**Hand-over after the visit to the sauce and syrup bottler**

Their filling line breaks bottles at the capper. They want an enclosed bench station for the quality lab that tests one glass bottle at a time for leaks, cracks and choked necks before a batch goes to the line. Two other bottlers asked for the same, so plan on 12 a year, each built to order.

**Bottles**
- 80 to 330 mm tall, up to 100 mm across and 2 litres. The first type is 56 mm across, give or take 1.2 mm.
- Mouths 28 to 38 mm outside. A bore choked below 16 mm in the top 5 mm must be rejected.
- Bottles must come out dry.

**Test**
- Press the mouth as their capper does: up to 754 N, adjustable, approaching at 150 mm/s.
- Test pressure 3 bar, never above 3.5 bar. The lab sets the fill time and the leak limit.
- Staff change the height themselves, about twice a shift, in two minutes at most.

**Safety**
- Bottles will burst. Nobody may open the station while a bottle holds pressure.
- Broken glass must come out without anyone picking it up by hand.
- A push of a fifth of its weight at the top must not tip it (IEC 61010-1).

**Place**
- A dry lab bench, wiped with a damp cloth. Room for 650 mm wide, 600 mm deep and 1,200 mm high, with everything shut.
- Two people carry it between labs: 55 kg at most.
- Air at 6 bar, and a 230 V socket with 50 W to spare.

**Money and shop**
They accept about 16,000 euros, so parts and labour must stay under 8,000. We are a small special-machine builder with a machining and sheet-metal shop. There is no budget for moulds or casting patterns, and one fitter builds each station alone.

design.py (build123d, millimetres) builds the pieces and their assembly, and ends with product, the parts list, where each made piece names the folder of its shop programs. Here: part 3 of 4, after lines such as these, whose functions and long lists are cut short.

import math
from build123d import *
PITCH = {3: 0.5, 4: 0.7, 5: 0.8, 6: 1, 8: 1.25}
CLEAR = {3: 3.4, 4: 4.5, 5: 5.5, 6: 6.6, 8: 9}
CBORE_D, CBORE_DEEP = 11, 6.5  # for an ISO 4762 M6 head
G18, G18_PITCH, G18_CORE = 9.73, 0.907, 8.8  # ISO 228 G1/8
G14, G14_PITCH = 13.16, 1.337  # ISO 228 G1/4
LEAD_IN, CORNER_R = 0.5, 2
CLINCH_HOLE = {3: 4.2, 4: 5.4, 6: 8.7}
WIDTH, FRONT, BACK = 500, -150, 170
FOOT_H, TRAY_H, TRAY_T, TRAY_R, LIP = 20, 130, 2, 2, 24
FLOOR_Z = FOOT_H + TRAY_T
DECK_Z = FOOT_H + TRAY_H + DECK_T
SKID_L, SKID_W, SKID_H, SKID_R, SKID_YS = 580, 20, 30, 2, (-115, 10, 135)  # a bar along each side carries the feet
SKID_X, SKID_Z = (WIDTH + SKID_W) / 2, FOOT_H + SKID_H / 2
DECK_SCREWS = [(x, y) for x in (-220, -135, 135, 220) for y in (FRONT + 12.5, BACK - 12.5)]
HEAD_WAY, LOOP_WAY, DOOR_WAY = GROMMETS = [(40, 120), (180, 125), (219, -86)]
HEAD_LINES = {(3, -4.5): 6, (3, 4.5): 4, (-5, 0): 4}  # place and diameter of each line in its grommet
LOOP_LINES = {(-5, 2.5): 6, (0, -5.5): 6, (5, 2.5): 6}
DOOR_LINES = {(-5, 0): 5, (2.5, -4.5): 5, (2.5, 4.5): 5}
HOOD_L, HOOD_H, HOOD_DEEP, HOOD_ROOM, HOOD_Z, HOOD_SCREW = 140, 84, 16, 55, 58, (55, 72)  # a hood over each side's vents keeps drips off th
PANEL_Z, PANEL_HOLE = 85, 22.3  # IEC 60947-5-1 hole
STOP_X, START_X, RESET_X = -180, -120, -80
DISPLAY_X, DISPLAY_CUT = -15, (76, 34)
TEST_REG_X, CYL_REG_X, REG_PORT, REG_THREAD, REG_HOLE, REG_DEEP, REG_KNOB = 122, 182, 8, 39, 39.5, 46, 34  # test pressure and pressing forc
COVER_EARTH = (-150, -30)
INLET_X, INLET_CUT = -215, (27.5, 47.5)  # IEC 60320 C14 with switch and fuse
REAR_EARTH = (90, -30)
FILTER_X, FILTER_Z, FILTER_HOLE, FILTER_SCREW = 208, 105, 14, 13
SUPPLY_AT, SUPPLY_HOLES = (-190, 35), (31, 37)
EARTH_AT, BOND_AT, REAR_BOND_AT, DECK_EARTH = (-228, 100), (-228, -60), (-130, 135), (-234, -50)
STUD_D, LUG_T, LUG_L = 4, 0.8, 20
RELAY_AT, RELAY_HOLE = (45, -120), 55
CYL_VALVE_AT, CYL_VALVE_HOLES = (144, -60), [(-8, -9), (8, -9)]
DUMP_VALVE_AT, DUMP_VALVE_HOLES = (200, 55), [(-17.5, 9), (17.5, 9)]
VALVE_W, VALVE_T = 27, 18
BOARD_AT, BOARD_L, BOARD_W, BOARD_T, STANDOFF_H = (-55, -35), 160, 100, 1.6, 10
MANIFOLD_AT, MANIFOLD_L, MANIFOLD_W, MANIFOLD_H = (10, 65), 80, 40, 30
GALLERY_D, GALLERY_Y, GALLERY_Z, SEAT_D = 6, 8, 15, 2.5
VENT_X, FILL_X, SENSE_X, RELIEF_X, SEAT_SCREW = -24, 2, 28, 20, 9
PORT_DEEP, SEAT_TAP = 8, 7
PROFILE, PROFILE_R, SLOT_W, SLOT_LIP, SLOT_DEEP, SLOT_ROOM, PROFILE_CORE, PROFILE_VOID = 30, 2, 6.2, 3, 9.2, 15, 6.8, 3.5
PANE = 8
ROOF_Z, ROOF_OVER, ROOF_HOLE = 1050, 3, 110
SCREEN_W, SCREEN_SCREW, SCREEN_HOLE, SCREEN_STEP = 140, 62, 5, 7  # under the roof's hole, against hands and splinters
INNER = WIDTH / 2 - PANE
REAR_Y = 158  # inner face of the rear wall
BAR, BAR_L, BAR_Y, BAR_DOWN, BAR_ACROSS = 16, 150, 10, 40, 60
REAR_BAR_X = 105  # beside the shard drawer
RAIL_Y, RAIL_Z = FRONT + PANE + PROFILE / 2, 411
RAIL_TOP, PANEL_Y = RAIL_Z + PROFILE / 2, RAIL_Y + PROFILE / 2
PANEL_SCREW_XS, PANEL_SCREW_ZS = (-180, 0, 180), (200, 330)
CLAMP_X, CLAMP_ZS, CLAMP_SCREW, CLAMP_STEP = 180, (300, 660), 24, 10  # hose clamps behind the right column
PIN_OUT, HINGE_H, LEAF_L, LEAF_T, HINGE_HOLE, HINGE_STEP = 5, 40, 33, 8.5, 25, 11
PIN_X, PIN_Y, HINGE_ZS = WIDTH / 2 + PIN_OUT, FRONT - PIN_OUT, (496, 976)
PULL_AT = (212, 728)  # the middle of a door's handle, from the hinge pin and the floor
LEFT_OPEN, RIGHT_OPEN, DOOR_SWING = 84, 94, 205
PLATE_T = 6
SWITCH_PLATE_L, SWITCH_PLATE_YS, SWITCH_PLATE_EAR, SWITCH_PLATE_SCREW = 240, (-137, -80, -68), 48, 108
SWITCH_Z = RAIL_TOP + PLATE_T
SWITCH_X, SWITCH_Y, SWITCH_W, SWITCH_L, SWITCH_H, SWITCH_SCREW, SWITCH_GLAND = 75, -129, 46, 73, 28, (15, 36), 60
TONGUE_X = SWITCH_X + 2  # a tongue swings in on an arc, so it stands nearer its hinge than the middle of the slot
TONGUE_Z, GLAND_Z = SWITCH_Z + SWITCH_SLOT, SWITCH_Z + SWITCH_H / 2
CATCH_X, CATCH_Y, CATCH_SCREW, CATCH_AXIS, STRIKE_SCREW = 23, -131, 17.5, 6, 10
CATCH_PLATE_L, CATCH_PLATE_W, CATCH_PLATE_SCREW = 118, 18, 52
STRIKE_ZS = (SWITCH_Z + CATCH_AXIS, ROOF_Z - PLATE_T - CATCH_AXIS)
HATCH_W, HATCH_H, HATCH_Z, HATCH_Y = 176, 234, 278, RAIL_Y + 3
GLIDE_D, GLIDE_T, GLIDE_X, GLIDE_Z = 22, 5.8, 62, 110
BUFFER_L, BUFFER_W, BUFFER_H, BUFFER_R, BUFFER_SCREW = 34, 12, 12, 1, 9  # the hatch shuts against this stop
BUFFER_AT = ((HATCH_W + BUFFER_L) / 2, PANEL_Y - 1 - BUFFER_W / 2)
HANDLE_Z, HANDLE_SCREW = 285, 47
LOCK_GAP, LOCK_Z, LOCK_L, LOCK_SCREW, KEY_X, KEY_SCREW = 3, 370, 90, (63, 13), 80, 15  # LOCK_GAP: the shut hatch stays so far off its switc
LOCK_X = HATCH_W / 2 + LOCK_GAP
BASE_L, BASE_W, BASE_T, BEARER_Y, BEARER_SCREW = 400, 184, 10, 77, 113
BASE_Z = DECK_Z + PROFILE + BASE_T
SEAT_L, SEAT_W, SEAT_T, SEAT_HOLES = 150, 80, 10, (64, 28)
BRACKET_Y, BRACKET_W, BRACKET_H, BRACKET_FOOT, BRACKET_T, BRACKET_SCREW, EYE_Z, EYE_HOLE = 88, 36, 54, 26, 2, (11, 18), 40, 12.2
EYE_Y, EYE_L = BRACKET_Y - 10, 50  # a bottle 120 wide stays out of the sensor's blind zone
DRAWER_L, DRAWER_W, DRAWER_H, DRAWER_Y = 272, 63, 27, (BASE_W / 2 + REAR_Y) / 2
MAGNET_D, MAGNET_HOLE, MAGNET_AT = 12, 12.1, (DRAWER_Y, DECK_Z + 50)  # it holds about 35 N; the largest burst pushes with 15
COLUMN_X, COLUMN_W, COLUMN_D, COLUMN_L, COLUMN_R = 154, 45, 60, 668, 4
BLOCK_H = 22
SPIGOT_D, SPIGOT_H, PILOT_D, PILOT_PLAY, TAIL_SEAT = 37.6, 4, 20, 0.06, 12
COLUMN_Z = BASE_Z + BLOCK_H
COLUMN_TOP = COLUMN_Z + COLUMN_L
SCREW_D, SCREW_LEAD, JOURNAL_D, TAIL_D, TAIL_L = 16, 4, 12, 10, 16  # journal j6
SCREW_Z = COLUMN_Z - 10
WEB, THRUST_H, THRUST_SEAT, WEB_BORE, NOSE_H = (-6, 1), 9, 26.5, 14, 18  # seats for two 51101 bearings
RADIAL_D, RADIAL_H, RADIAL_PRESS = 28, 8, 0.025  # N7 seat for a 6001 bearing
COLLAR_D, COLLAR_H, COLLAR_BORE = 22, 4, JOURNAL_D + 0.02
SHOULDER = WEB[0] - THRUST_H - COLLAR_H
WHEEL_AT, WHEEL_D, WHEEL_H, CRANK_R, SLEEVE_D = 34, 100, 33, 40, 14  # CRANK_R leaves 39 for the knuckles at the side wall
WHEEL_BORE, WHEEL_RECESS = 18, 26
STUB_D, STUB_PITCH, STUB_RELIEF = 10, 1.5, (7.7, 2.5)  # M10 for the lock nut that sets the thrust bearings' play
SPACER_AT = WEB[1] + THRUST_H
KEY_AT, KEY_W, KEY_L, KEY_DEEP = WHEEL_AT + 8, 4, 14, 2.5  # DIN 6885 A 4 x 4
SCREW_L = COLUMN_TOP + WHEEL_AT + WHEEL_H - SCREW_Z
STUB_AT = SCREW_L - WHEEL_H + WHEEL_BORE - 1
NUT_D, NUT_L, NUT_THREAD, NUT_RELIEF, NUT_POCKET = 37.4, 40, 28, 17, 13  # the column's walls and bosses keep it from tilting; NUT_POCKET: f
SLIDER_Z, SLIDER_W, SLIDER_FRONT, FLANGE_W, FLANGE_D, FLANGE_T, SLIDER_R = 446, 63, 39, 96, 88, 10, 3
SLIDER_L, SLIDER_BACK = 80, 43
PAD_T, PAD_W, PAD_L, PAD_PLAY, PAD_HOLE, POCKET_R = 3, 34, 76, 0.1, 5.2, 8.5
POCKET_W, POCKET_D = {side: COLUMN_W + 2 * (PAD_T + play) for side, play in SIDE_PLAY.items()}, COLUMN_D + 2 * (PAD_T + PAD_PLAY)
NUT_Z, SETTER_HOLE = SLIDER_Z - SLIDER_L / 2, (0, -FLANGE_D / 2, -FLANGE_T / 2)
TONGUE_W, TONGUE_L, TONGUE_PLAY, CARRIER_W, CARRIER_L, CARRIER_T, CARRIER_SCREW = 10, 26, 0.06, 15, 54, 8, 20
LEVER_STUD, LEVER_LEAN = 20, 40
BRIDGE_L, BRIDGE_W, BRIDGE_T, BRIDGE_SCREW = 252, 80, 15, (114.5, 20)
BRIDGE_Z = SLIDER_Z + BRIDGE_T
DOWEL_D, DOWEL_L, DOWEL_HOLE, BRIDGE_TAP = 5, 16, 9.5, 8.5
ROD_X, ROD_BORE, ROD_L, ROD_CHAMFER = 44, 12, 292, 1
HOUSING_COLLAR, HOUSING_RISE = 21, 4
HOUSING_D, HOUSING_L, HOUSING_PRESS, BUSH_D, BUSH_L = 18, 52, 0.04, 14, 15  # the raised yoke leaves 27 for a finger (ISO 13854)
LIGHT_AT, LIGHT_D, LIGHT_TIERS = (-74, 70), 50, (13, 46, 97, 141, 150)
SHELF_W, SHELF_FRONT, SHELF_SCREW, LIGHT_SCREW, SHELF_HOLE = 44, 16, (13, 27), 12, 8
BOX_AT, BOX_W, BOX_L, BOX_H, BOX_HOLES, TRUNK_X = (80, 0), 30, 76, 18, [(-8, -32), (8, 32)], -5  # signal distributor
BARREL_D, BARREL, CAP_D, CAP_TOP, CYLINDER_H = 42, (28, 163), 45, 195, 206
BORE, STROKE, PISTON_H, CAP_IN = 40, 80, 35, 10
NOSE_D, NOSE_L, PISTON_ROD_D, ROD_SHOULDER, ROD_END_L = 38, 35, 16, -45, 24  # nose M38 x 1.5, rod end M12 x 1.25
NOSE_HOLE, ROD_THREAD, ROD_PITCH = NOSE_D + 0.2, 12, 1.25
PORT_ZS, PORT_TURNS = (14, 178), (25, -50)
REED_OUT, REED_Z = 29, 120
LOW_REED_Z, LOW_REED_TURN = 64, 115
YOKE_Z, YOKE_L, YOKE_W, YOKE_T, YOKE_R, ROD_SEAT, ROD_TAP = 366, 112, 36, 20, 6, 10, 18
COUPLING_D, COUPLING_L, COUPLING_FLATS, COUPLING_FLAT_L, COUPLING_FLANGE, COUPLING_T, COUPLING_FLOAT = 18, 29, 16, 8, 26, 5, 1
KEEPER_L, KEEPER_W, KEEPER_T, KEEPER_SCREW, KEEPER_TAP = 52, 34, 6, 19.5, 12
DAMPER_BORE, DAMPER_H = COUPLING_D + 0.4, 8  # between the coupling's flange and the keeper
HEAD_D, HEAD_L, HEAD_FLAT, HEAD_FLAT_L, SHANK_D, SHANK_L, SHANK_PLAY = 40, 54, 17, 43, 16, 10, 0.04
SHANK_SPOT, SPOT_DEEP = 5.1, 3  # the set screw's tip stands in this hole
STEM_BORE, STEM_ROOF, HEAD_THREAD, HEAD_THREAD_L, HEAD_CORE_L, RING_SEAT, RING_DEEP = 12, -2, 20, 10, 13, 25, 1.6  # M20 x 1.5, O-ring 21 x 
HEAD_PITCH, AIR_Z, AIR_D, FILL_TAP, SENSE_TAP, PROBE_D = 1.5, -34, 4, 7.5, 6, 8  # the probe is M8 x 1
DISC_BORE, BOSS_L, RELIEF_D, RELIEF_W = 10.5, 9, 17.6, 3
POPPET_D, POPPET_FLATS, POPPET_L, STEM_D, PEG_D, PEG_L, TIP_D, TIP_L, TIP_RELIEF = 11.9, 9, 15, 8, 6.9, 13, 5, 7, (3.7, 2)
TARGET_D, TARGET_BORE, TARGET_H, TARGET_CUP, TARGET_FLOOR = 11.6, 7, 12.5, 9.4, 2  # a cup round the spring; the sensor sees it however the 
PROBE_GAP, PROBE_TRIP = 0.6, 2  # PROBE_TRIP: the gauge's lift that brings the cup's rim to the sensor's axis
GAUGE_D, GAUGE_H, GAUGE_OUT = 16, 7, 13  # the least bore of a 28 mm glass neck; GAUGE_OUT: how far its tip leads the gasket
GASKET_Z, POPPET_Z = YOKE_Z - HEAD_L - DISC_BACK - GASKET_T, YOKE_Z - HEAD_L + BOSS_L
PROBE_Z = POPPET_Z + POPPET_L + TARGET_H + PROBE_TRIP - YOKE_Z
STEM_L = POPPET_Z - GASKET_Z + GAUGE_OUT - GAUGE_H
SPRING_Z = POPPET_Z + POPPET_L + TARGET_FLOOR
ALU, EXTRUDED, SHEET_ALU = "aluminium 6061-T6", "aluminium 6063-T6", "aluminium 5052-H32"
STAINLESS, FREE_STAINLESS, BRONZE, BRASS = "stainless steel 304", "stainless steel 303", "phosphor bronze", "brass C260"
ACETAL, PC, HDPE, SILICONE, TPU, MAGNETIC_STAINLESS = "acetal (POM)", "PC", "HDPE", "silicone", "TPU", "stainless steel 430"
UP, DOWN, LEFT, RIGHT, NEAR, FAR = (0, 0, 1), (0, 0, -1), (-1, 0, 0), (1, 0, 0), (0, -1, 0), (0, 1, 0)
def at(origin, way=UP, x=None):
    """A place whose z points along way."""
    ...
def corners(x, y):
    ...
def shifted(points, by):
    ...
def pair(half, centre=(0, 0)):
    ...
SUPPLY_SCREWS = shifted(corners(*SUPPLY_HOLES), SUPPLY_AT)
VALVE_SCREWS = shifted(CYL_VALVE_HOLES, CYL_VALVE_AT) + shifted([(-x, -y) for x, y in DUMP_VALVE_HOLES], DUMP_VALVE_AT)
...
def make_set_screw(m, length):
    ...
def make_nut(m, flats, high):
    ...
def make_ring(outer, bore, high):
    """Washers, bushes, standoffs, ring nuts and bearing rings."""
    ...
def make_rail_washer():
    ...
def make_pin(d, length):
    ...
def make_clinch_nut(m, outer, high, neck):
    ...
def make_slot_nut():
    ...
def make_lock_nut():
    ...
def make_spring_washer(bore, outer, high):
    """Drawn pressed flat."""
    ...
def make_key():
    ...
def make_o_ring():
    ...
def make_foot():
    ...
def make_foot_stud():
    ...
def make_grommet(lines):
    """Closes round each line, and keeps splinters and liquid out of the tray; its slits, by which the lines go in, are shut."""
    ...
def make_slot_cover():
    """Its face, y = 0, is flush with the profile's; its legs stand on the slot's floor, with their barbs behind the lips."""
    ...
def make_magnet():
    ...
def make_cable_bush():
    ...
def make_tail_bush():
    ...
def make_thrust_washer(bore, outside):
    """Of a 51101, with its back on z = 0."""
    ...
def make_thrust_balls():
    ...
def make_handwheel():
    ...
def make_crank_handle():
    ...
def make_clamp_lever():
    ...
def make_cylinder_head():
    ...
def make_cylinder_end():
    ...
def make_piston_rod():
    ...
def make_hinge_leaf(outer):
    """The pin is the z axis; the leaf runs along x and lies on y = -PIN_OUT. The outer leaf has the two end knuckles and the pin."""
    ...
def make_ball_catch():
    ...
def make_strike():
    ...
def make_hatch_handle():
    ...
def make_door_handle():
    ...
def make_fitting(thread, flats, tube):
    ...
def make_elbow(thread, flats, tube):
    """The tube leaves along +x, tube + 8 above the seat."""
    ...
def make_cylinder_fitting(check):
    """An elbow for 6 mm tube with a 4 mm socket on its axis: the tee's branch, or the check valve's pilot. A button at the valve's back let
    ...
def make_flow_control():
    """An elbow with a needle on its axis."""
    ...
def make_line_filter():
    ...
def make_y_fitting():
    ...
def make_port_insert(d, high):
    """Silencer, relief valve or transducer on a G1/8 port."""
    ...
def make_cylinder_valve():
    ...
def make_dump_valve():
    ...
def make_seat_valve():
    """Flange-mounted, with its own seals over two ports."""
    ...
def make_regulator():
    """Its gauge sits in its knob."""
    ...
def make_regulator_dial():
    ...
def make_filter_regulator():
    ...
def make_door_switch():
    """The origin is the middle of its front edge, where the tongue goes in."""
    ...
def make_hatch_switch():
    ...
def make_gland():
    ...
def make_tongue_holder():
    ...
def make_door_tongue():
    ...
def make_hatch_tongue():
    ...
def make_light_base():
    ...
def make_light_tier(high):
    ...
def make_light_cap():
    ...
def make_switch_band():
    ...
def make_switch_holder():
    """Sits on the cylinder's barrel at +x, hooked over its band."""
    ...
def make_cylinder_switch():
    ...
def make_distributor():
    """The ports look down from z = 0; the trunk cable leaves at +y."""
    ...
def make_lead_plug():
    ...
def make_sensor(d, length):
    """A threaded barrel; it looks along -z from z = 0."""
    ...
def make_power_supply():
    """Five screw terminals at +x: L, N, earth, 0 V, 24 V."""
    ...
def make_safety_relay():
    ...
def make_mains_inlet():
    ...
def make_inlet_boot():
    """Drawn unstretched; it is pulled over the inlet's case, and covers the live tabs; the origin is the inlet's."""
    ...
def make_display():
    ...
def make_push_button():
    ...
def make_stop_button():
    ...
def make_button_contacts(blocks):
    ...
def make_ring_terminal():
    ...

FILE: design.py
def female(d, pitch, start, end):
    return {"male": False, "d": d, "pitch": pitch, "from": list(start), "to": list(end)}


def male(d, pitch, z0, z1):
    return {"male": True, "d": d, "pitch": pitch, "from": [0, 0, z0], "to": [0, 0, z1]}


def made(folder, material, finish, **more):
    return {"folder": folder, "material": material, "finish": finish, **more}


def bought(name, material, finish, grams, *threads, **more):
    return {"bought": name, "material": material, "finish": finish, "grams": grams, **({"threads": list(threads)} if threads else {}), **more}


def cable(d, finish, *route):
    """A cable along straight runs with round corners. A body's name in the route holds for the points after it."""
    body, points = "frame", []
    for item in route:
        if isinstance(item, str):
            body = item
        else:
            points.append((body, Vector(item)))
    ways = [(b - a).normalized() for (_, a), (_, b) in zip(points, points[1:])]
    through = [(*points[0], ways[0])]
    for (body, corner), before, after in zip(points[1:], ways, ways[1:]):
        back = 3.6 * d * math.tan(math.radians(before.get_angle(after)) / 2)
        through += [(body, corner - before * back, before), (body, corner + after * back, after)]
    through.append((*points[-1], ways[-1]))
    return {"d": d, "finish": finish, "through": [[body, [round(v, 2) for v in p], [round(v, 3) for v in way]] for body, p, way in through]}


if __name__ == "__main__":
    # Base
    tray_top, board_z = FOOT_H + TRAY_H, FOOT_H + STANDOFF_H
    on_back = lambda x, z=PANEL_Z: at((x, BACK, z), FAR, LEFT)
    on_panel = lambda x, y=0: at((x, FRONT - TRAY_T, PANEL_Z + y), NEAR)
    on_cover = lambda x, y=0: at((-x, BACK + TRAY_T, PANEL_Z + y), FAR, LEFT)
    inside = at((0, 0, -TRAY_T), DOWN)
    earths = [*[Pos(x, y, FLOOR_Z) for x, y in (EARTH_AT, BOND_AT, REAR_BOND_AT)], on_panel(*COVER_EARTH) * inside, on_cover(*REAR_EARTH) * inside]
    lug_turns, deck_earth = ((90, 0), (90, 0), (270,), (0,), (180,)), at((*DECK_EARTH, tray_top), DOWN)
    lugs = [place * Pos(0, 0, k * LUG_T) * Rot(0, 0, turn) for place, turns in zip(earths, lug_turns) for k, turn in enumerate(turns)] + [deck_earth * Pos(0, 0, LUG_T)]
    earth_washers = [place * Pos(0, 0, len(turns) * LUG_T) for place, turns in zip(earths, lug_turns)] + [deck_earth]
    cyl_valve, dump_valve, manifold = Pos(*CYL_VALVE_AT, FLOOR_Z), Pos(*DUMP_VALVE_AT, FLOOR_Z) * Rot(0, 0, 180), Pos(*MANIFOLD_AT, FLOOR_Z)
    outlet = lambda x: at((x, VALVE_W / 2, VALVE_T / 2), FAR)
    intake = lambda x: at((x, -VALVE_W / 2, VALVE_T / 2), NEAR)
    flow_control = cyl_valve * outlet(9.5) * Rot(0, 0, -90)
    fittings = [cyl_valve * outlet(-9.5), cyl_valve * intake(0), dump_valve * intake(-8),
                manifold * at((MANIFOLD_L / 2, -GALLERY_Y, GALLERY_Z), RIGHT)]
    line_filter = manifold * at((-MANIFOLD_L / 2, GALLERY_Y, GALLERY_Z), LEFT)
    silencers = [dump_valve * intake(8), manifold * at((VENT_X, -GALLERY_Y, 0), DOWN), cyl_valve * intake(-16)]
    regulators = [on_panel(x) for x in (TEST_REG_X, CYL_REG_X)]
    skid_screws = [at((s * (WIDTH / 2 + SKID_W), y, SKID_Z), (s, 0, 0)) for s in (-1, 1) for y in SKID_YS]

    # Guard
    upright = lambda y: at((0, y, 0), NEAR)
    outside = lambda holes: [at((s * WIDTH / 2, y, z), (s, 0, 0)) for s in (-1, 1) for y, z in holes]
    behind = lambda holes: [at((x, REAR_Y + PANE, z), FAR) for x, z in holes]
    wall_screws, edge_screws = outside(SIDE_BAR_HOLES) + behind(REAR_BAR_HOLES), outside(SIDE_EDGE_HOLES)
    hood_holes = outside(HOOD_SCREWS)
    hood_screws = [place * Pos(0, 0, TRAY_T) for place in hood_holes]
    rail_screws, roof_screws = outside([(RAIL_Y, RAIL_Z)]), [Pos(x, y, ROOF_Z + PANE) for x, y in ROOF_SCREWS]
    catch_z = ROOF_Z - PLATE_T
    end_screws = [at((s * (BASE_L / 2 + TRAY_T), y, DECK_Z + PROFILE / 2), (s, 0, 0)) for s in (-1, 1) for y in (-BEARER_Y, BEARER_Y)]

    # Doors: each frame has its origin on the hinge pin and x along the door; inward is the side of y that faces the guard's inside
    doors = [(Pos(-PIN_X, PIN_Y, 0) * Rot(0, 0, -LEFT_OPEN), 1), (Pos(PIN_X, PIN_Y, 0) * Rot(0, 0, 180 + RIGHT_OPEN), -1)]
    on_doors = lambda holes, out=0: [door * at((x, inward * (PIN_OUT + PANE + out), z), (0, inward, 0)) for door, inward in doors for x, z in holes]
    leaf_screws, tongue_screws, strike_screws = on_doors(DOOR_HINGE_HOLES), on_doors(DOOR_TONGUE_HOLES, 8), on_doors(DOOR_STRIKE_HOLES, 2)
    tongues, strikes = on_doors([(PIN_X - TONGUE_X, TONGUE_Z)]), on_doors([(PIN_X - CATCH_X, z) for z in STRIKE_ZS])
    hinge_screws = [at((s * INNER, y, z), (-s, 0, 0)) for s in (-1, 1) for y, z in SIDE_HINGE_HOLES]

    # Columns, sliders and bridge
    top = Pos(COLUMN_X, 0, COLUMN_TOP)
    thrusts = [top * at((0, 0, z), way) for z, way in zip(WEB, (DOWN, UP))]
    sliders = {side: Pos(side * COLUMN_X, 0, SLIDER_Z) for side in (-1, 1)}
    lining = lambda *ways: [at((side * COLUMN_X + n[0] * (POCKET_W[side] - PAD_T) / 2, n[1] * (POCKET_D - PAD_T) / 2, NUT_Z), Vector(n) * side, (-n[1] * side, n[0] * side, 0)) for side in (-1, 1) for n in ways]
    short_pad_screws = [place * at(*screw) for side, place in sliders.items() for screw in pad_screws(side)[:6]]
    long_pad_screws = [place * at(*screw) for side, place in sliders.items() for screw in pad_screws(side)[6:]]
    lever_y = POCKET_D / 2 + LEVER_STUD
    levers = [place * at((lever_hole(side)[0], lever_y, lever_hole(side)[2]), FAR, UP) * Rot(0, 0, LEVER_LEAN if side > 0 else 180) for side, place in sliders.items()]
    cylinder = Pos(0, 0, BRIDGE_Z)
    elbows = [cylinder * at((0, CAP_D / 2 - 2, z), FAR) * Rot(0, 0, -turn) for z, turn in zip(PORT_ZS, PORT_TURNS)]
    bands = [cylinder * Pos(0, 0, REED_Z) * Rot(0, 0, 180), cylinder * Pos(0, 0, LOW_REED_Z) * Rot(0, 0, LOW_REED_TURN) * Rot(180, 0, 0)]
    light = Pos(*LIGHT_AT, SLIDER_Z)
    lead_plugs = [at((x, y, SLIDER_Z - BOX_H), DOWN) for x, y in shifted(BOX_PORTS, BOX_AT)]
    head = Pos(0, 0, YOKE_Z)

    fill_elbow, sense_elbow = head * at((0, HEAD_FLAT, AIR_Z), FAR, LEFT), head * at((-HEAD_FLAT, 0, AIR_Z), LEFT, FAR) * Rot(0, 0, 30)
    yoke_top = YOKE_Z + YOKE_T
    keeper_z = yoke_top + DAMPER_H

    # Pieces with several copies
    skid, foot, foot_stud, fitting, silencer = make_skid(), make_foot(), make_foot_stud(), make_fitting(G18, 13, 6), make_port_insert(11, 12)
    vent_hood = make_vent_hood()
    clinch_m6, dial, lead_plug, tongue_screw, hatch_tongue_screw = make_clinch_nut(6, 11, 4, 8.7), make_regulator_dial(), make_lead_plug(), make_security_screw(4, 16), make_security_screw(4, 20)
    clinch_m3, clinch_m4, standoff, slot_nut = make_clinch_nut(3, 6.3, 1.5, 4.2), make_clinch_nut(4, 7.9, 2, 5.4), make_ring(4.2, 3, STANDOFF_H), make_slot_nut()
    regulator, regulator_nut, seat_valve, push_button, contacts = make_regulator(), make_ring(48, REG_THREAD, 5), make_seat_valve(), make_push_button(), make_button_contacts(1)
    bearer, wall_bar, end_plate, door_pane, glide, hose_clamp = make_bearer(), make_wall_bar(), make_end_plate(), make_door(), make_glide(), make_hose_clamp()
    wall_leaf, door_leaf, catch, strike, holder, tongue = make_hinge_leaf(True), make_hinge_leaf(False), make_ball_catch(), make_strike(), make_tongue_holder(), make_door_tongue()
    door_handle, door_switch, gland, foot_block, pad, lever = make_door_handle(), make_door_switch(), make_gland(), make_foot_block(), make_pad(), make_clamp_lever()
    housing_washer, balls, shaft_washer = make_thrust_washer(13, 26), make_thrust_balls(), make_thrust_washer(JOURNAL_D, 25.8)
    housing, rod_bush, guide_rod, brake_plate, band, reed = make_bush_housing(), make_ring(BUSH_D, ROD_BORE, BUSH_L), make_guide_rod(), make_pad(), make_switch_band(), make_cylinder_switch()
    reed_holder, dowel, sensor_nut, terminal = make_switch_holder(), make_pin(DOWEL_D, DOWEL_L), make_nut(12, 18, 6), make_ring_terminal()
    earth_stud, earth_washer, earth_nut = make_pin(STUD_D, 12), make_ring(8, 4.3, LUG_T), make_nut(STUD_D, 7, 3.2)
    keeper_washer, keeper_spacer, rod_washer = make_spring_washer(4.1, 7.6, 0.9), make_ring(8, 4.3, DAMPER_H), make_spring_washer(6.1, 11.8, 1.6)
    cap = {size: make_cap_screw(*size) for size in ((3, 16), (3, 22), (4, 12), (4, 25), (4, 30), (5, 16), (5, 20), (5, 25), (6, 25), (6, 35), (6, 45), (6, 50))}
    button = {size: make_button_screw(*size) for size in ((3, 6), (3, 8), (4, 8), (4, 10), (4, 14), (4, 20), (5, 8), (5, 12), (5, 14), (5, 16), (5, 20), (6, 25), (6, 30), (8, 16), (8, 25))}
    bolt = {size: make_hexagon_screw(*size) for size in ((3, 4), (4, 8))}
    sunk_m4, sunk_m5, pad_setter, rail_washer = make_sunk_screw(4, 16), make_sunk_screw(5, 20), make_set_screw(4, 10), make_rail_washer()

    assembly = Compound(children=[
        Pos(0, 0, FOOT_H) * make_tray(),  # Tray-1
        *[Pos(x, y, FOOT_H) * foot for x, y in FEET],  # Foot
        *[Pos(x, y, FOOT_H) * foot_stud for x, y in FEET],  # Foot stud
        *[Pos(x, 0, SKID_Z) * skid for x in (-SKID_X, SKID_X)],  # Skid
        *[place * button[6, 30] for place in skid_screws],  # Skid screw
        *[Pos(s * WIDTH / 2, (FRONT + BACK) / 2, HOOD_Z) * Rot(0, 0, -90 * s) * vent_hood for s in (-1, 1)],  # Vent hood
        *[place * button[4, 8] for place in hood_screws],  # Hood screw
        *[place * at((0, 0, -SKID_W - TRAY_T), DOWN) * clinch_m6 for place in skid_screws],  # Clinch nut M6
        *[at((x, y, tray_top - TRAY_T), DOWN) * clinch_m4 for x, y in DECK_SCREWS],  # Clinch nut M4
        *[at((x, y, FOOT_H), DOWN) * clinch_m4 for x, y in RELAY_SCREWS],  # Clinch nut M4
        *[at((x, FRONT + TRAY_T, PANEL_Z + y), FAR) * clinch_m4 for x, y in COVER_SCREWS],  # Clinch nut M4
        *[at((x, BACK - TRAY_T, PANEL_Z + y), NEAR) * clinch_m4 for x, y in REAR_COVER_SCREWS],  # Clinch nut M4
        *[place * at((0, 0, -TRAY_T), DOWN) * clinch_m4 for place in hood_holes],  # Clinch nut M4
        *[at((x, y, FOOT_H), DOWN) * clinch_m3 for x, y in VALVE_SCREWS],  # Clinch nut M3
        *[Pos(x, y, FOOT_H) * standoff for x, y in STANDOFFS],  # Standoff
        *[place * Pos(0, 0, -TRAY_T) * earth_stud for place in earths],  # Earth stud
        *[place * terminal for place in lugs],  # Earth terminal
        *[place * earth_washer for place in earth_washers],  # Earth washer
        *[place * Pos(0, 0, LUG_T) * earth_nut for place in earth_washers[:-1]],  # Earth nut
        deck_earth * Pos(0, 0, 2 * LUG_T) * button[4, 10],  # Earth screw-1
        on_back(INLET_X) * make_mains_inlet(),  # Mains inlet-1
        on_back(INLET_X) * make_inlet_boot(),  # Inlet boot-1
        Pos(*SUPPLY_AT, FLOOR_Z) * Rot(0, 0, 90) * make_power_supply(),  # Power supply-1
        *[at((x, y, FOOT_H), DOWN) * bolt[3, 4] for x, y in SUPPLY_SCREWS],  # Supply screw
        Pos(*RELAY_AT, FLOOR_Z) * make_safety_relay(),  # Safety relay-1
        *[Pos(x, y, FLOOR_Z + 4) * button[4, 8] for x, y in RELAY_SCREWS],  # Relay screw
        Pos(*BOARD_AT, board_z) * make_controller_board(),  # Controller board-1
        *[Pos(x, y, board_z + BOARD_T) * button[3, 6] for x, y in STANDOFFS],  # Board screw
        on_panel(0) * Pos(0, 0, -TRAY_T) * make_control_panel(),  # Control panel-1
        *[on_panel(x, y) * button[4, 8] for x, y in COVER_SCREWS],  # Control panel screw
        on_panel(STOP_X) * make_stop_button(),  # Stop button-1
        on_panel(STOP_X) * make_button_contacts(2),  # Stop contacts-1
        *[on_panel(x) * push_button for x in (START_X, RESET_X)],  # Push button
        *[on_panel(x) * contacts for x in (START_X, RESET_X)],  # Button contacts
        on_panel(DISPLAY_X) * make_display(),  # Display-1
        *[place * regulator for place in regulators],  # Regulator
        *[place * Pos(0, 0, REG_KNOB - 3) * dial for place in regulators],  # Regulator dial
        *[place * regulator_nut for place in regulators],  # Regulator nut
        on_back(0) * make_rear_cover(),  # Rear cover-1
        *[on_cover(x, y) * button[4, 8] for x, y in REAR_COVER_SCREWS],  # Rear cover screw
        on_back(FILTER_X, FILTER_Z) * make_filter_regulator(),  # Filter regulator-1
        *[at((x, BACK - TRAY_T, z), NEAR) * button[4, 8] for x, z in BACK_HOLES[CLEAR[4]]],  # Filter screw
        cyl_valve * make_cylinder_valve(),  # Cylinder valve-1
        dump_valve * make_dump_valve(),  # Dump valve-1
        *[Pos(x, y, FLOOR_Z + VALVE_T) * cap[3, 22] for x, y in VALVE_SCREWS],  # Valve screw
        *[place * fitting for place in fittings],  # Tube fitting
        flow_control * make_flow_control(),  # Flow control-1
        cyl_valve * intake(16) * make_port_insert(11, 18),  # Throttle silencer-1
        *[place * silencer for place in silencers],  # Silencer
        line_filter * make_line_filter(),  # Line filter-1
        dump_valve * outlet(0) * make_y_fitting(),  # Y fitting-1
        manifold * make_manifold(),  # Manifold-1
        *[at((x, y, FOOT_H), DOWN) * bolt[4, 8] for x, y in MANIFOLD_SCREWS],  # Manifold screw
        manifold * Pos(FILL_X, 0, MANIFOLD_H) * seat_valve,  # Fill valve-1
        manifold * Pos(VENT_X, 0, MANIFOLD_H) * seat_valve,  # Vent valve-1
        *[manifold * Pos(x, y, MANIFOLD_H + 10) * cap[3, 16] for x, y in SEAT_SCREWS],  # Seat valve screw
        manifold * Pos(SENSE_X, GALLERY_Y, MANIFOLD_H) * make_port_insert(17, 46),  # Pressure transducer-1
        manifold * at((RELIEF_X, -MANIFOLD_W / 2, GALLERY_Z), NEAR) * make_port_insert(13, 22),  # Relief valve-1
        manifold * at((SENSE_X, MANIFOLD_W / 2, GALLERY_Z), FAR) * make_fitting(5, 10, 4),  # Sensing fitting-1

        Pos(0, 0, DECK_Z) * make_deck(),  # Deck-1
        *[Pos(x, y, DECK_Z) * sunk_m4 for x, y in DECK_SCREWS],  # Deck screw
        Pos(*HEAD_WAY, DECK_Z) * make_grommet(HEAD_LINES),  # Head grommet-1
        Pos(*LOOP_WAY, DECK_Z) * make_grommet(LOOP_LINES),  # Loop grommet-1
        Pos(*DOOR_WAY, DECK_Z) * make_grommet(DOOR_LINES),  # Door grommet-1
        Pos(*BUFFER_AT, DECK_Z) * make_hatch_stop(),  # Hatch stop-1
        *[Pos(x, y, DECK_Z + BUFFER_H) * cap[5, 20] for x, y in BUFFER_SCREWS],  # Hatch stop screw
        *[Pos(s * (INNER - BAR / 2), BAR_Y, DECK_Z + BAR / 2) * Rot(0, 0, 90) * wall_bar for s in (-1, 1)],  # Wall bar
        Pos(REAR_BAR_X, REAR_Y - BAR / 2, DECK_Z + BAR / 2) * wall_bar,  # Wall bar-3
        *[Pos(x, y, DECK_Z + BAR) * cap[5, 25] for x, y in BAR_SCREWS],  # Bar screw
        *[Pos(0, y, DECK_Z + PROFILE / 2) * bearer for y in (-BEARER_Y, BEARER_Y)],  # Bearer
        Pos(0, BEARER_Y + PROFILE / 2, DECK_Z + PROFILE / 2) * make_slot_cover(),  # Slot cover-1
        *[at((s * (BASE_L + TRAY_T) / 2, 0, DECK_Z + PROFILE / 2), RIGHT) * end_plate for s in (-1, 1)],  # End plate
        *[place * button[8, 16] for place in end_screws],  # End plate screw
        Pos(-WIDTH / 2, DRAWER_Y, DECK_Z) * make_shard_drawer(),  # Shard drawer-1
        Pos(0, 0, BASE_Z) * make_base_plate(),  # Base plate-1
        *[Pos(x, y, BASE_Z - CBORE_DEEP) * cap[6, 45] for x, y in BEARER_SCREWS],  # Bearer screw
        Pos(0, 0, BASE_Z + SEAT_T) * make_bottle_plate(),  # Bottle plate-1
        *[Pos(x, y, BASE_Z + SEAT_T) * sunk_m5 for x, y in corners(*SEAT_HOLES)],  # Bottle plate screw
        Pos(0, 0, BASE_Z + SEAT_T) * make_locator(),  # Locator-1
        Pos(0, BRACKET_Y, BASE_Z) * Rot(0, 0, 180) * make_sensor_bracket(),  # Sensor bracket-1
        *[Pos(x, y, BASE_Z + BRACKET_T) * button[4, 10] for x, y in BRACKET_SCREWS],  # Bracket screw
        at((0, EYE_Y, BASE_Z + EYE_Z), FAR) * make_sensor(12, EYE_L),  # Bottle sensor-1
        *[at((0, BRACKET_Y + y, BASE_Z + EYE_Z), way) * sensor_nut for y, way in ((-BRACKET_T, NEAR), (0, FAR))],  # Sensor nut

        *[Pos(x, 0, BASE_Z) * foot_block for x in (-COLUMN_X, COLUMN_X)],  # Foot block
        Pos(-COLUMN_X, 0, COLUMN_Z) * make_guide_column(),  # Guide column-1
        Pos(COLUMN_X, 0, COLUMN_Z) * make_screw_column(),  # Screw column-1
        *[at((x, y, BASE_Z - BASE_T), DOWN) * cap[6, 50] for x, y in COLUMN_SCREWS],  # Column screw
        Pos(-COLUMN_X, 0, COLUMN_TOP) * make_cap_block(),  # Cap block-1
        top * make_bearing_block(),  # Bearing block-1
        *[Pos(x, y, COLUMN_TOP + BLOCK_H - CBORE_DEEP) * cap[6, 35] for x, y in COLUMN_SCREWS],  # Block screw
        Pos(COLUMN_X, 0, COLUMN_Z + SPIGOT_H) * make_tail_bush(),  # Tail bush-1
        Pos(COLUMN_X, 0, SCREW_Z) * make_lead_screw(),  # Lead screw-1
        top * Pos(0, 0, SHOULDER + COLLAR_H) * make_thrust_collar(),  # Thrust collar-1
        *[place * housing_washer for place in thrusts],  # Thrust housing washer
        *[place * Pos(0, 0, THRUST_H / 2) * balls for place in thrusts],  # Thrust balls
        *[place * at((0, 0, THRUST_H), DOWN) * shaft_washer for place in thrusts],  # Thrust shaft washer
        top * Pos(0, 0, SPACER_AT) * make_bearing_spacer(),  # Bearing spacer-1
        top * Pos(0, 0, BLOCK_H - RADIAL_H) * make_ring(RADIAL_D, 17.3, RADIAL_H),  # Bearing outer ring-1
        top * Pos(0, 0, BLOCK_H - RADIAL_H) * make_ring(17.1, JOURNAL_D, RADIAL_H),  # Bearing inner ring-1
        top * Pos(0, 0, BLOCK_H) * make_wheel_sleeve(),  # Wheel sleeve-1
        top * at((0, JOURNAL_D / 2 - KEY_DEEP, KEY_AT), FAR, UP) * make_key(),  # Key-1
        top * Pos(0, 0, WHEEL_AT) * make_handwheel(),  # Handwheel-1
        top * Pos(0, 0, WHEEL_AT + WHEEL_BORE) * make_ring(20, 10.5, 2),  # Wheel washer-1
        top * Pos(0, 0, WHEEL_AT + WHEEL_BORE + 2) * make_lock_nut(),  # Lock nut-1
        top * at((0, JOURNAL_D / 2 - KEY_DEEP + KEY_W + 8, WHEEL_AT + 5), FAR) * make_set_screw(5, 8),  # Wheel set screw-1
        top * Pos(CRANK_R, 0, WHEEL_AT + WHEEL_H) * make_crank_handle(),  # Crank handle-1

        sliders[-1] * make_left_slider(),  # Left slider-1
        sliders[1] * make_right_slider(),  # Right slider-1
        *[place * pad for place in lining(NEAR, RIGHT, LEFT)],  # Pad
        *[place * brake_plate for place in lining(FAR)],  # Brake plate
        *[place * button[5, 8] for place in short_pad_screws],  # Pad screw
        *[place * button[5, 12] for place in long_pad_screws],  # Rear pad screw
        *[place * at((0, -POCKET_D / 2 - 10, -FLANGE_T / 2), NEAR) * pad_setter for place in sliders.values()],  # Pad set screw
        *[place * lever for place in levers],  # Clamp lever
        Pos(COLUMN_X, 0, NUT_Z) * make_lead_nut(),  # Lead nut-1
        at((COLUMN_X, SLIDER_BACK, NUT_Z), NEAR, UP) * make_nut_carrier(),  # Nut carrier-1
        *[at((COLUMN_X, SLIDER_BACK + CARRIER_T, NUT_Z + z), FAR) * cap[5, 16] for z in (-CARRIER_SCREW, CARRIER_SCREW)],  # Carrier screw
        Pos(0, 0, SLIDER_Z) * make_bridge(),  # Bridge-1
        *[Pos(x, y, SLIDER_Z - DOWEL_L / 2) * dowel for x, y in pair(BRIDGE_SCREW[0])],  # Dowel
        *[Pos(x, y, BRIDGE_Z) * button[6, 25] for x, y in corners(*BRIDGE_SCREW)],  # Bridge screw
        *[Pos(x, 0, BRIDGE_Z) * housing for x in (-ROD_X, ROD_X)],  # Bush housing
        *[Pos(x, 0, BRIDGE_Z + HOUSING_RISE - z) * rod_bush for z in (BUSH_L + LEAD_IN, HOUSING_L - LEAD_IN) for x in (-ROD_X, ROD_X)],  # Rod bush
        cylinder * make_cylinder_head(),  # Cylinder head-1
        cylinder * Pos(0, 0, BARREL[0]) * make_ring(BARREL_D, BORE, BARREL[1] - BARREL[0]),  # Cylinder barrel-1
        cylinder * make_cylinder_end(),  # Cylinder end-1
        at((0, 0, SLIDER_Z), DOWN) * make_nut(NOSE_D, 46, 10),  # Nose nut-1
        elbows[0] * make_cylinder_fitting(True),  # Check valve-1
        elbows[1] * make_cylinder_fitting(False),  # Cylinder tee-1
        *[place * band for place in bands],  # Switch band
        *[place * reed_holder for place in bands],  # Switch holder
        *[place * Pos(REED_OUT, 0, 0) * reed for place in bands],  # Cylinder switch
        light * make_lamp_shelf(),  # Lamp shelf-1
        *[at((x, y, SLIDER_Z - PLATE_T), DOWN) * cap[4, 12] for x, y in pair(LIGHT_SCREW, LIGHT_AT) + SHELF_SCREWS],  # Shelf screw
        light * Pos(0, 0, -PLATE_T) * make_cable_bush(),  # Cable bush-1
        light * make_light_base(),  # Light base-1
        light * Pos(0, 0, LIGHT_TIERS[1]) * make_light_tier(LIGHT_TIERS[2] - LIGHT_TIERS[1]),  # Green tier-1
        light * Pos(0, 0, LIGHT_TIERS[2]) * make_light_tier(LIGHT_TIERS[3] - LIGHT_TIERS[2]),  # Orange tier-1
        light * Pos(0, 0, LIGHT_TIERS[3]) * make_light_cap(),  # Light cap-1
        Pos(*BOX_AT, SLIDER_Z - BOX_H) * make_distributor(),  # Distributor-1
        *[at((x, y, SLIDER_Z - BOX_H), DOWN) * cap[4, 25] for x, y in BOX_SCREWS],  # Distributor screw
        *[place * lead_plug for place in lead_plugs],  # Lead plug

        cylinder * make_piston_rod(),  # Piston rod-1
        Pos(0, 0, yoke_top - COUPLING_T + COUPLING_L) * make_nut(12, 18, 6),  # Rod nut-1
        Pos(0, 0, yoke_top - COUPLING_T) * make_coupling(),  # Coupling-1
        Pos(0, 0, yoke_top) * make_damper(),  # Damper-1
        *[Pos(x, y, yoke_top) * keeper_spacer for x, y in pair(KEEPER_SCREW)],  # Keeper spacer
        Pos(0, 0, keeper_z) * make_keeper(),  # Keeper-1
        *[Pos(x, y, keeper_z + KEEPER_T) * keeper_washer for x, y in pair(KEEPER_SCREW)],  # Keeper washer
        *[Pos(x, y, keeper_z + KEEPER_T + 0.9) * cap[4, 25] for x, y in pair(KEEPER_SCREW)],  # Keeper screw
        head * make_yoke(),  # Yoke-1
        *[Pos(x, 0, yoke_top - ROD_SEAT) * guide_rod for x in (-ROD_X, ROD_X)],  # Guide rod
        *[at((x, 0, YOKE_Z), DOWN) * rod_washer for x in (-ROD_X, ROD_X)],  # Rod washer
        *[at((x, 0, YOKE_Z - 1.6), DOWN) * cap[6, 25] for x in (-ROD_X, ROD_X)],  # Rod screw
        head * make_head_body(),  # Head body-1
        head * at((0, SPOT_DEEP - SHANK_D / 2 - 12, SHANK_L / 2), NEAR) * make_set_screw(5, 12),  # Head set screw-1
        head * Pos(0, 0, RING_DEEP / 2 - HEAD_L) * make_o_ring(),  # O-ring-1
        head * Pos(0, 0, -HEAD_L) * make_gasket_plate(),  # Gasket plate-1
        Pos(0, 0, GASKET_Z) * make_gasket(),  # Gasket-1
        fill_elbow * make_elbow(G18, 13, 6),  # Fill elbow-1
        sense_elbow * make_elbow(5, 8, 4),  # Sensing elbow-1
        head * at((TARGET_D / 2 + PROBE_GAP, 0, PROBE_Z), RIGHT) * make_sensor(8, 30),  # Gauge sensor-1
        head * at((HEAD_FLAT, 0, PROBE_Z), RIGHT) * make_nut(PROBE_D, 13, 8.5),  # Sealing nut-1
        Pos(0, 0, SPRING_Z) * make_gauge_spring(),  # Gauge spring-1
        Pos(0, 0, POPPET_Z + POPPET_L) * make_target_ring(),  # Target ring-1
        Pos(0, 0, POPPET_Z) * make_stem(),  # Stem-1
        Pos(0, 0, POPPET_Z - STEM_L) * make_neck_gauge(),  # Neck gauge-1

        at((-INNER - PANE / 2, 0, 0), RIGHT) * make_left_wall(),  # Left wall-1
        at((-WIDTH / 2, *MAGNET_AT), RIGHT) * make_magnet(),  # Drawer magnet-1
        at((INNER + PANE / 2, 0, 0), RIGHT) * make_side_wall(),  # Side wall-1
        upright(REAR_Y + PANE / 2) * make_rear_wall(),  # Rear wall-1
        upright(PANEL_Y + PANE / 2) * make_front_panel(),  # Front panel-1
        Pos(0, 0, BASE_Z - PANE / 2) * make_sill(),  # Sill-1
        Pos(0, 0, ROOF_Z + PANE / 2) * make_roof(),  # Roof-1
        Pos(0, 0, ROOF_Z - TRAY_T) * make_roof_screen(),  # Roof screen-1
        *[at((x, y, ROOF_Z - TRAY_T), DOWN) * button[4, 10] for x, y in corners(SCREEN_SCREW, SCREEN_SCREW)],  # Screen screw
        *[place * button[5, 20] for place in wall_screws],  # Wall screw
        *[place * button[4, 20] for place in edge_screws + roof_screws],  # Pane screw
        *[at((CLAMP_X, REAR_Y, z), FAR) * hose_clamp for z in CLAMP_ZS],  # Hose clamp
        *[place * button[4, 20] for place in behind(CLAMP_HOLES)],  # Hose clamp screw
        Pos(0, RAIL_Y, RAIL_Z) * make_rail(),  # Rail-1
        *[place * rail_washer for place in rail_screws],  # Rail washer
        *[place * Pos(0, 0, 2) * button[8, 25] for place in rail_screws],  # Rail screw
        *[at((x, PANEL_Y - SLOT_LIP, RAIL_Z), FAR) * slot_nut for x in PANEL_SCREW_XS],  # Slot nut
        *[Pos(x, RAIL_Y, RAIL_TOP - SLOT_LIP) * slot_nut for x in (-SWITCH_PLATE_SCREW, SWITCH_PLATE_SCREW)],  # Slot nut
        *[at((x, PANEL_Y + PANE, RAIL_Z), FAR) * button[5, 16] for x in PANEL_SCREW_XS],  # Panel screw
        Pos(0, 0, RAIL_TOP) * make_switch_plate(),  # Switch plate-1
        *[Pos(x, RAIL_Y, SWITCH_Z) * button[5, 14] for x in (-SWITCH_PLATE_SCREW, SWITCH_PLATE_SCREW)],  # Switch plate screw
        *[Pos(x, SWITCH_Y, SWITCH_Z) * door_switch for x in (-SWITCH_X, SWITCH_X)],  # Door switch
        at((LOCK_X, PANEL_Y, LOCK_Z), NEAR) * make_hatch_switch(),  # Hatch switch-1

        *[Pos(x, y, SWITCH_Z + SWITCH_H - 4) * cap[4, 30] for x, y in SWITCH_SCREWS],  # Switch screw
        *[at((x, PANEL_Y - SWITCH_H + 6, z), NEAR) * cap[4, 30] for x, z in LOCK_SCREWS],  # Switch screw
        *[at((x + SWITCH_W / 2, SWITCH_Y + SWITCH_GLAND - 2, GLAND_Z), RIGHT) * gland for x in (-SWITCH_X, SWITCH_X)],  # Gland
        at((LOCK_X + LOCK_L, PANEL_Y - SWITCH_H / 2, LOCK_Z), RIGHT, UP) * gland,  # Gland-3
        Pos(0, CATCH_Y, catch_z) * make_catch_plate(),  # Catch plate-1
        *[at((x, CATCH_Y, catch_z), DOWN) * button[4, 14] for x in (-CATCH_PLATE_SCREW, CATCH_PLATE_SCREW)],  # Catch plate screw
        *[at((x, CATCH_Y, z), way) * catch for z, way in ((SWITCH_Z, UP), (catch_z, DOWN)) for x in (-CATCH_X, CATCH_X)],  # Ball catch
        *[at((x, CATCH_Y, z), way) * button[3, 6] for z, way in ((SWITCH_Z + 2, UP), (catch_z - 2, DOWN)) for x in CATCH_SCREWS],  # Catch screw

        upright(HATCH_Y + PANE / 2) * make_hatch(),  # Hatch-1
        *[at((x, HATCH_Y, z), NEAR) * glide for x, z in GLIDES],  # Glide
        *[at((x, HATCH_Y - GLIDE_T, z), NEAR) * button[4, 14] for x, z in GLIDES],  # Glide screw
        at((0, HATCH_Y, HANDLE_Z), NEAR, UP) * make_hatch_handle(),  # Hatch handle-1
        *[at((x, HATCH_Y - 22, z), NEAR) * cap[4, 30] for x, z in HANDLE_HOLES],  # Handle screw
        at((KEY_X, HATCH_Y, LOCK_Z), NEAR) * make_hatch_tongue(),  # Hatch tongue-1
        *[at((x, HATCH_Y - 12, z), NEAR) * hatch_tongue_screw for x, z in KEY_HOLES],  # Hatch tongue screw

        *[door * upright(inward * (PIN_OUT + PANE / 2)) * door_pane for door, inward in doors],  # Door
        *[at((s * PIN_X, PIN_Y, z), (0, 0, -s), FAR) * wall_leaf for s in (-1, 1) for z in HINGE_ZS],  # Hinge wall leaf
        *[door * at((0, 0, z), (0, 0, -inward)) * door_leaf for door, inward in doors for z in HINGE_ZS],  # Hinge door leaf
        *[place * button[5, 16] for place in hinge_screws],  # Hinge screw
        *[place * button[5, 16] for place in leaf_screws],  # Leaf screw
        *[door * at((PULL_AT[0], inward * PIN_OUT, PULL_AT[1]), (0, -inward, 0), UP) * door_handle for door, inward in doors],  # Door handle
        *[place * button[5, 16] for place in on_doors(DOOR_PULL_HOLES)],  # Door handle screw
        *[place * holder for place in tongues],  # Tongue holder
        *[place * tongue for place in tongues],  # Door tongue
        *[place * tongue_screw for place in tongue_screws],  # Tongue screw
        *[place * strike for place in strikes],  # Strike
        *[place * button[3, 8] for place in strike_screws],  # Strike screw
    ])

    # Pieces
    SMOKED, BLACK, BLACK_PLASTIC = "#9c8461 clear", "#1c1c1e anodised aluminium", "#1c1c1e plastic"
    CYLINDER, HINGE, THRUST = "round air cylinder 40 x 80, magnetic piston, adjustable air cushions, end bumpers for 1.2 J, 754 N at 6 bar", "corner hinge 40 mm, polyamide, M5 inserts", "thrust ball bearing 51101, 12 x 26 x 9"
    FOOT, TONGUE, LIGHT = "rubber foot with stud 30 x 20, M8 x 20, 39 kg", "sprung tongue for safety interlock switch", "stack light 50 mm, green and orange, LED 24 V 2 W"
    HARD_A286, HARD_410 = "hardened stainless steel A286", "hardened stainless steel 410"
    STOP, BUTTON = "mushroom emergency stop 22 mm, turn to release, 2 NC", "push button 22 mm, flush, 1 NO"
    GUARD_LOCK = "safety interlock switch with guard locking, tongue operated, locked by spring, holds 1300 N, 2 NC made when shut and locked, solenoid 24 V DC 2.6 W"
    REGULATOR, SEAT_VALVE = "pressure regulator 0.2 to 6 bar, with a gauge in its locking knob, back flow, 6 mm push-in, panel nut", "flange solenoid valve 2/2, 2.5 mm, 24 V DC 3 W"
    g18_stud, g18_port = male(G18, G18_PITCH, 0, -6), lambda x, side: female(G18, G18_PITCH, (x, side * VALVE_W / 2, VALVE_T / 2), (x, side * (VALVE_W / 2 - PORT_DEEP), VALVE_T / 2))
    g14_port = lambda z: female(G14, G14_PITCH, (0, CAP_D / 2 - 2, z), (0, CAP_D / 2 - 10, z))
    button_thread, ring_thread = male(22, 1.5, -0.5, -13), female(22, 1.5, (0, 0, -TRAY_T), (0, 0, -14))
    leaf_inserts = [female(5, PITCH[5], (HINGE_HOLE, -PIN_OUT, z), (HINGE_HOLE, LEAF_T - PIN_OUT, z)) for z in (-HINGE_STEP, HINGE_STEP)]
    standard = {
        "ISO4762 M3x16": ["Seat valve screw"], "ISO4762 M3x22": ["Valve screw"], "ISO4762 M4x12": ["Shelf screw"], "ISO4762 M4x25": ["Distributor screw", "Keeper screw"],
        "ISO4762 M4x30": ["Switch screw", "Handle screw"], "ISO4762 M5x16": ["Carrier screw"], "ISO4762 M5x20": ["Hatch stop screw"], "ISO4762 M5x25": ["Bar screw"], "ISO4017 M3x4": ["Supply screw"], "ISO4017 M4x8": ["Manifold screw"],
        "ISO4762 M6x25": ["Rod screw"], "ISO4762 M6x35": ["Block screw"], "ISO4762 M6x45": ["Bearer screw"], "ISO4762 M6x50": ["Column screw"],
        "ISO7380 M3x6": ["Board screw", "Catch screw"], "ISO7380 M3x8": ["Strike screw"], "ISO7380 M4x8": ["Filter screw", "Relay screw", "Control panel screw", "Rear cover screw", "Hood screw"],
        "ISO7380 M4x10": ["Earth screw", "Bracket screw", "Screen screw"], "ISO7380 M4x14": ["Glide screw", "Catch plate screw"],
        "ISO7380 M4x20": ["Pane screw", "Hose clamp screw"], "ISO7380 M5x8": ["Pad screw"], "ISO7380 M5x12": ["Rear pad screw"],
        "ISO7380 M5x14": ["Switch plate screw"], "ISO7380 M5x16": ["Panel screw", "Hinge screw", "Leaf screw", "Door handle screw"], "ISO7380 M5x20": ["Wall screw"],
        "ISO7380 M6x25": ["Bridge screw"], "ISO7380 M6x30": ["Skid screw"], "ISO7380 M8x16": ["End plate screw"], "ISO7380 M8x25": ["Rail screw"],
        "ISO10642 M4x16": ["Deck screw"], "ISO10642 M5x20": ["Bottle plate screw"],
        "ISO4026 M4x10": ["Pad set screw"], "ISO4026 M5x8": ["Wheel set screw"], "ISO4026 M5x12": ["Head set screw"], "ISO2338 5x16": ["Dowel"],
        "ISO4032 M4": ["Earth nut"], "ISO7040 M10": ["Lock nut"], "ISO7089 M10": ["Wheel washer"], "ISO4035 M12x1": ["Sensor nut"], "ISO4035 M12x1.25": ["Rod nut"],
        "BEARING 6001": ["Bearing outer ring", "Bearing inner ring"], "ORING 21x2": ["O-ring"], "MAGNET 12x8": ["Drawer magnet"],
    }
    pieces = {
        "Tray": made("tray", STAINLESS, "stainless steel"),
        "Control panel": made("control_panel", STAINLESS, "stainless steel"),
        "Rear cover": made("rear_cover", STAINLESS, "stainless steel"),
        "Vent hood": made("vent_hood", STAINLESS, "stainless steel"),
        "Skid": made("skid", EXTRUDED, "aluminium"),
        "Deck": made("deck", ALU, "aluminium"),
        "Manifold": made("manifold", ALU, "aluminium"),
        "Controller board": made("controller_board", "FR4", "green plastic"),
        "Rail": made("rail", EXTRUDED, "aluminium"),
        "Bearer": made("bearer", EXTRUDED, "aluminium"),
        "Wall bar": made("wall_bar", EXTRUDED, "aluminium"),
        "Side wall": made("side_wall", PC, SMOKED),
        "Left wall": made("left_wall", PC, SMOKED),
        "Sill": made("sill", PC, "clear"),
        "End plate": made("end_plate", STAINLESS, "stainless steel"),
        "Shard drawer": made("shard_drawer", MAGNETIC_STAINLESS, "stainless steel"),
        "Rear wall": made("rear_wall", PC, SMOKED),
        "Roof": made("roof", PC, SMOKED),
        "Roof screen": made("roof_screen", STAINLESS, "stainless steel"),
        "Front panel": made("front_panel", PC, SMOKED),
        "Door": made("door", PC, SMOKED),
        "Hatch": made("hatch", PC, SMOKED),
        "Glide": made("glide", ACETAL, BLACK_PLASTIC),
        "Hatch stop": made("hatch_stop", ACETAL, BLACK_PLASTIC),
        "Switch plate": made("switch_plate", SHEET_ALU, "aluminium"),
        "Catch plate": made("catch_plate", SHEET_ALU, "aluminium"),
        "Hose clamp": made("hose_clamp", ACETAL, BLACK_PLASTIC),
        "Base plate": made("base_plate", ALU, "aluminium"),
        "Bottle plate": made("bottle_plate", ALU, "aluminium"),
        "Locator": made("locator", HDPE, "light grey plastic"),
        "Sensor bracket": made("sensor_bracket", STAINLESS, "stainless steel"),
        "Screw column": made("screw_column", EXTRUDED, "aluminium"),
        "Guide column": made("guide_column", EXTRUDED, "aluminium"),
        "Foot block": made("foot_block", ALU, BLACK),
        "Cap block": made("cap_block", ALU, BLACK),
        "Bearing block": made("bearing_block", ALU, BLACK),
        "Lead screw": made("lead_screw", STAINLESS, "stainless steel", threads=[male(SCREW_D, SCREW_LEAD, TAIL_L, COLUMN_TOP - SCREW_Z + SHOULDER),
                                                                                 male(STUB_D, STUB_PITCH, STUB_AT + STUB_RELIEF[1], SCREW_L)]),
        "Thrust collar": made("thrust_collar", FREE_STAINLESS, "stainless steel"),
        "Bearing spacer": made("bearing_spacer", FREE_STAINLESS, "stainless steel"),
        "Wheel sleeve": made("wheel_sleeve", FREE_STAINLESS, "stainless steel"),
        "Lead nut": made("lead_nut", BRONZE, "bronze", threads=[female(SCREW_D, SCREW_LEAD, (0, 0, -NUT_L / 2), (0, 0, NUT_THREAD - NUT_L / 2))]),
        "Nut carrier": made("nut_carrier", ALU, BLACK),
        "Left slider": made("left_slider", ALU, BLACK),
        "Right slider": made("right_slider", ALU, BLACK),
        "Pad": made("pad", ACETAL, BLACK_PLASTIC),
        "Brake plate": made("brake_plate", BRASS, "brass"),
        "Bridge": made("bridge", ALU, "aluminium"),
        "Bush housing": made("bush_housing", ALU, "aluminium"),
        "Lamp shelf": made("lamp_shelf", SHEET_ALU, "aluminium"),
        "Guide rod": made("guide_rod", STAINLESS, "stainless steel"),
        "Yoke": made("yoke", ALU, "aluminium"),
        "Coupling": made("coupling", FREE_STAINLESS, "stainless steel", threads=[female(ROD_THREAD, ROD_PITCH, (0, 0, 0), (0, 0, COUPLING_L))]),
        "Damper": made("damper", TPU, "#b5452f rubber"),
        "Keeper": made("keeper", STAINLESS, "stainless steel"),
        "Head body": made("head_body", ALU, "aluminium", threads=[female(HEAD_THREAD, HEAD_PITCH, (0, 0, -HEAD_L), (0, 0, HEAD_THREAD_L - HEAD_L)),
                                                                   female(PROBE_D, 1, (HEAD_FLAT, 0, PROBE_Z), (STEM_BORE / 2, 0, PROBE_Z))]),
        "Gasket plate": made("gasket_plate", ALU, "aluminium", threads=[male(HEAD_THREAD, HEAD_PITCH, RELIEF_W, BOSS_L)]),
        "Gasket": made("gasket", SILICONE, "#b5452f rubber"),
        "Stem": made("stem", FREE_STAINLESS, "stainless steel", threads=[male(TIP_D, PITCH[TIP_D], -STEM_L, -STEM_L - TIP_L)]),
        "Target ring": made("target_ring", FREE_STAINLESS, "stainless steel"),
        "Neck gauge": made("neck_gauge", ALU, "aluminium", threads=[female(TIP_D, PITCH[TIP_D], (0, 0, 0), (0, 0, -GAUGE_H))]),
        "Gauge spring": made("gauge_spring", STAINLESS, "stainless steel"),

        **{name: {"bought": size} for size, names in standard.items() for name in names},
        # Self-clinching fasteners of the hardened types for stainless sheet
        **{name: {"bought": size, "material": material, "finish": "stainless steel"} for name, size, material in (
            *[(f"Clinch nut M{m}", f"CLINCH M{m}", HARD_A286) for m in CLINCH_HOLE], ("Standoff", "STANDOFF M3x10", HARD_410), ("Earth stud", "STUD M4x12", HARD_A286))},
        "Foot": bought(FOOT, "rubber", "black rubber", 13),
        "Foot stud": bought(FOOT, "mild steel", "zinc steel", 16, male(8, PITCH[8], 0, 20)),
        **{f"{name} grommet": bought(f"slit sealing grommet for a 25 mm hole, 10 mm panel, for lines of {sizes} mm", "rubber", "black rubber", 8)
           for name, sizes in (("Head", "6, 4 and 4"), ("Loop", "3 x 6"), ("Door", "3 x 5"))},
        **{name: bought(f"security button head screw with pin, M4 x {length}, A2", STAINLESS, "stainless steel", 2, male(4, PITCH[4], 0, -length)) for name, length in (("Tongue screw", 16), ("Hatch tongue screw", 20))},
        "Rail washer": bought("large or penny washer ISO7093 M8, 24 x 2, zinc steel", "mild steel", "zinc steel", 6),
        "Earth washer": bought("serrated lock washer DIN 6798 A M4", "spring steel", "zinc steel", 0.2),
        "Keeper washer": bought("spring lock washer M4, DIN 127 B, 4.1 x 7.6 x 0.9", "spring steel", "zinc steel", 0.2),
        "Keeper spacer": bought("spacer sleeve for M4, 8 x 4.3 x 8, steel", "mild steel", "zinc steel", 2),
        "Slot cover": bought("cover strip for profile, slot 6, cut to 400", "PP", "grey plastic", 6),
        "Rod washer": bought("spring lock washer M6, DIN 127 B, 6.1 x 11.8 x 1.6", "spring steel", "zinc steel", 0.9),
        "Cable bush": bought("snap-in cable bush for an 8 mm hole, nylon", "PA6", BLACK_PLASTIC, 0.3),
        "Slot nut": bought("T-slot nut for profile, slot 6, M5, drop-in with ball, steel", "mild steel", "zinc steel", 6, female(5, PITCH[5], (0, 0, 0.9), (0, 0, -5))),
        "Tail bush": bought("flanged plain bush 10 x 12 x 10, flange 18, plastic", "PA6", "dark grey plastic", 1),
        "Rod bush": bought("wrapped composite bush 12 x 14 x 15", "mild steel strip with sintered bronze and PTFE lining", "tin-plated steel", 5),
        "Thrust housing washer": bought(THRUST, "bearing steel 100Cr6", "ground steel", 8),
        "Thrust balls": bought(THRUST, "bearing steel 100Cr6", "bright steel", 5.5),
        "Thrust shaft washer": bought(THRUST, "bearing steel 100Cr6", "ground steel", 8.5),
        "Key": bought("parallel key DIN6885 A 4 x 4 x 14, steel C45", "steel C45", "steel", 2),
        # The handwheel has a steel hub in its bakelite, which takes the key and the lock nut's force
        "Handwheel": bought("disc handwheel 100 mm, steel hub, bore 12 H7 with keyway", "bakelite", BLACK_PLASTIC, 220, female(5, PITCH[5], (0, 15.5, 5), (0, 7.5, 5)),
                            female(6, PITCH[6], (CRANK_R, 0, WHEEL_H), (CRANK_R, 0, WHEEL_H - 10))),
        "Crank handle": bought("revolving cylindrical handle 18 x 50, M6", "bakelite", BLACK_PLASTIC, 30, male(6, PITCH[6], 0, -8)),
        "Clamp lever": bought("adjustable clamping lever M6 x 20, lever 45 mm, zinc", "zinc", "black paint", 38, male(6, PITCH[6], 0, -LEVER_STUD)),
        "Hinge wall leaf": bought(HINGE, "PA6-GF30", BLACK_PLASTIC, 22, *leaf_inserts),
        "Hinge door leaf": bought(HINGE, "PA6-GF30", BLACK_PLASTIC, 16, *leaf_inserts),
        "Ball catch": bought("double ball catch 42 mm, 20 N", "brass", "chrome", 14),
        "Strike": bought("strike for double ball catch 42 mm", "brass", "chrome", 5),
        "Hatch handle": bought("bow handle 94 mm centres, polyamide, counterbored", "PA6-GF30", BLACK_PLASTIC, 45),
        "Door handle": bought("bow handle 94 mm centres, polyamide, M5 inserts", "PA6-GF30", BLACK_PLASTIC, 50, *[female(5, PITCH[5], (x, 0, 0), (x, 0, 10)) for x in (-HANDLE_SCREW, HANDLE_SCREW)]),

        "Cylinder head": bought(CYLINDER, "aluminium", "aluminium", 170, male(NOSE_D, 1.5, -3, -NOSE_L), g14_port(PORT_ZS[0])),
        "Cylinder barrel": bought(CYLINDER, STAINLESS, "stainless steel", 140),
        "Cylinder end": bought(CYLINDER, "aluminium", "aluminium", 160, g14_port(PORT_ZS[1])),
        "Piston rod": bought(CYLINDER, "stainless steel", "chrome", 390, male(ROD_THREAD, ROD_PITCH, ROD_SHOULDER, ROD_SHOULDER - ROD_END_L)),
        "Nose nut": bought("hexagon mounting nut M38 x 1.5", "mild steel", "zinc steel", 54, female(NOSE_D, 1.5, (0, 0, 0), (0, 0, 10))),
        "Check valve": bought("pilot-operated check valve G1/4 with release button, 6 mm tube, 4 mm pilot, swivelling, 10 bar", "brass", BLACK_PLASTIC, 40, male(G14, G14_PITCH, 0, -6)),
        "Cylinder tee": bought("push-in run tee G1/4, 6 mm and 4 mm tube, swivelling, 10 bar", "brass", BLACK_PLASTIC, 24, male(G14, G14_PITCH, 0, -6)),
        "Fill elbow": bought("push-in elbow G1/8, 6 mm tube, swivelling, 10 bar", "brass", BLACK_PLASTIC, 14, g18_stud),
        "Sensing elbow": bought("push-in elbow M5, 4 mm tube, swivelling, 10 bar", "brass", BLACK_PLASTIC, 6, male(5, PITCH[5], 0, -4)),
        "Tube fitting": bought("push-in pneumatic fitting G1/8, 6 mm tube, straight, 10 bar", "brass", "nickel", 14, g18_stud),
        "Sensing fitting": bought("push-in pneumatic fitting M5, 4 mm tube, straight, 10 bar", "brass", "nickel", 5, male(5, PITCH[5], 0, -4)),
        "Y fitting": bought("push-in Y fitting G1/8, two 6 mm tubes, swivelling, 10 bar", "brass", BLACK_PLASTIC, 18, g18_stud),
        "Flow control": bought("one-way flow control G1/8, 6 mm tube, swivelling, free flow back to the valve, 10 bar", "brass", BLACK_PLASTIC, 22, g18_stud),
        "Throttle silencer": bought("exhaust throttle with silencer G1/8", "brass", "brass", 15, g18_stud),
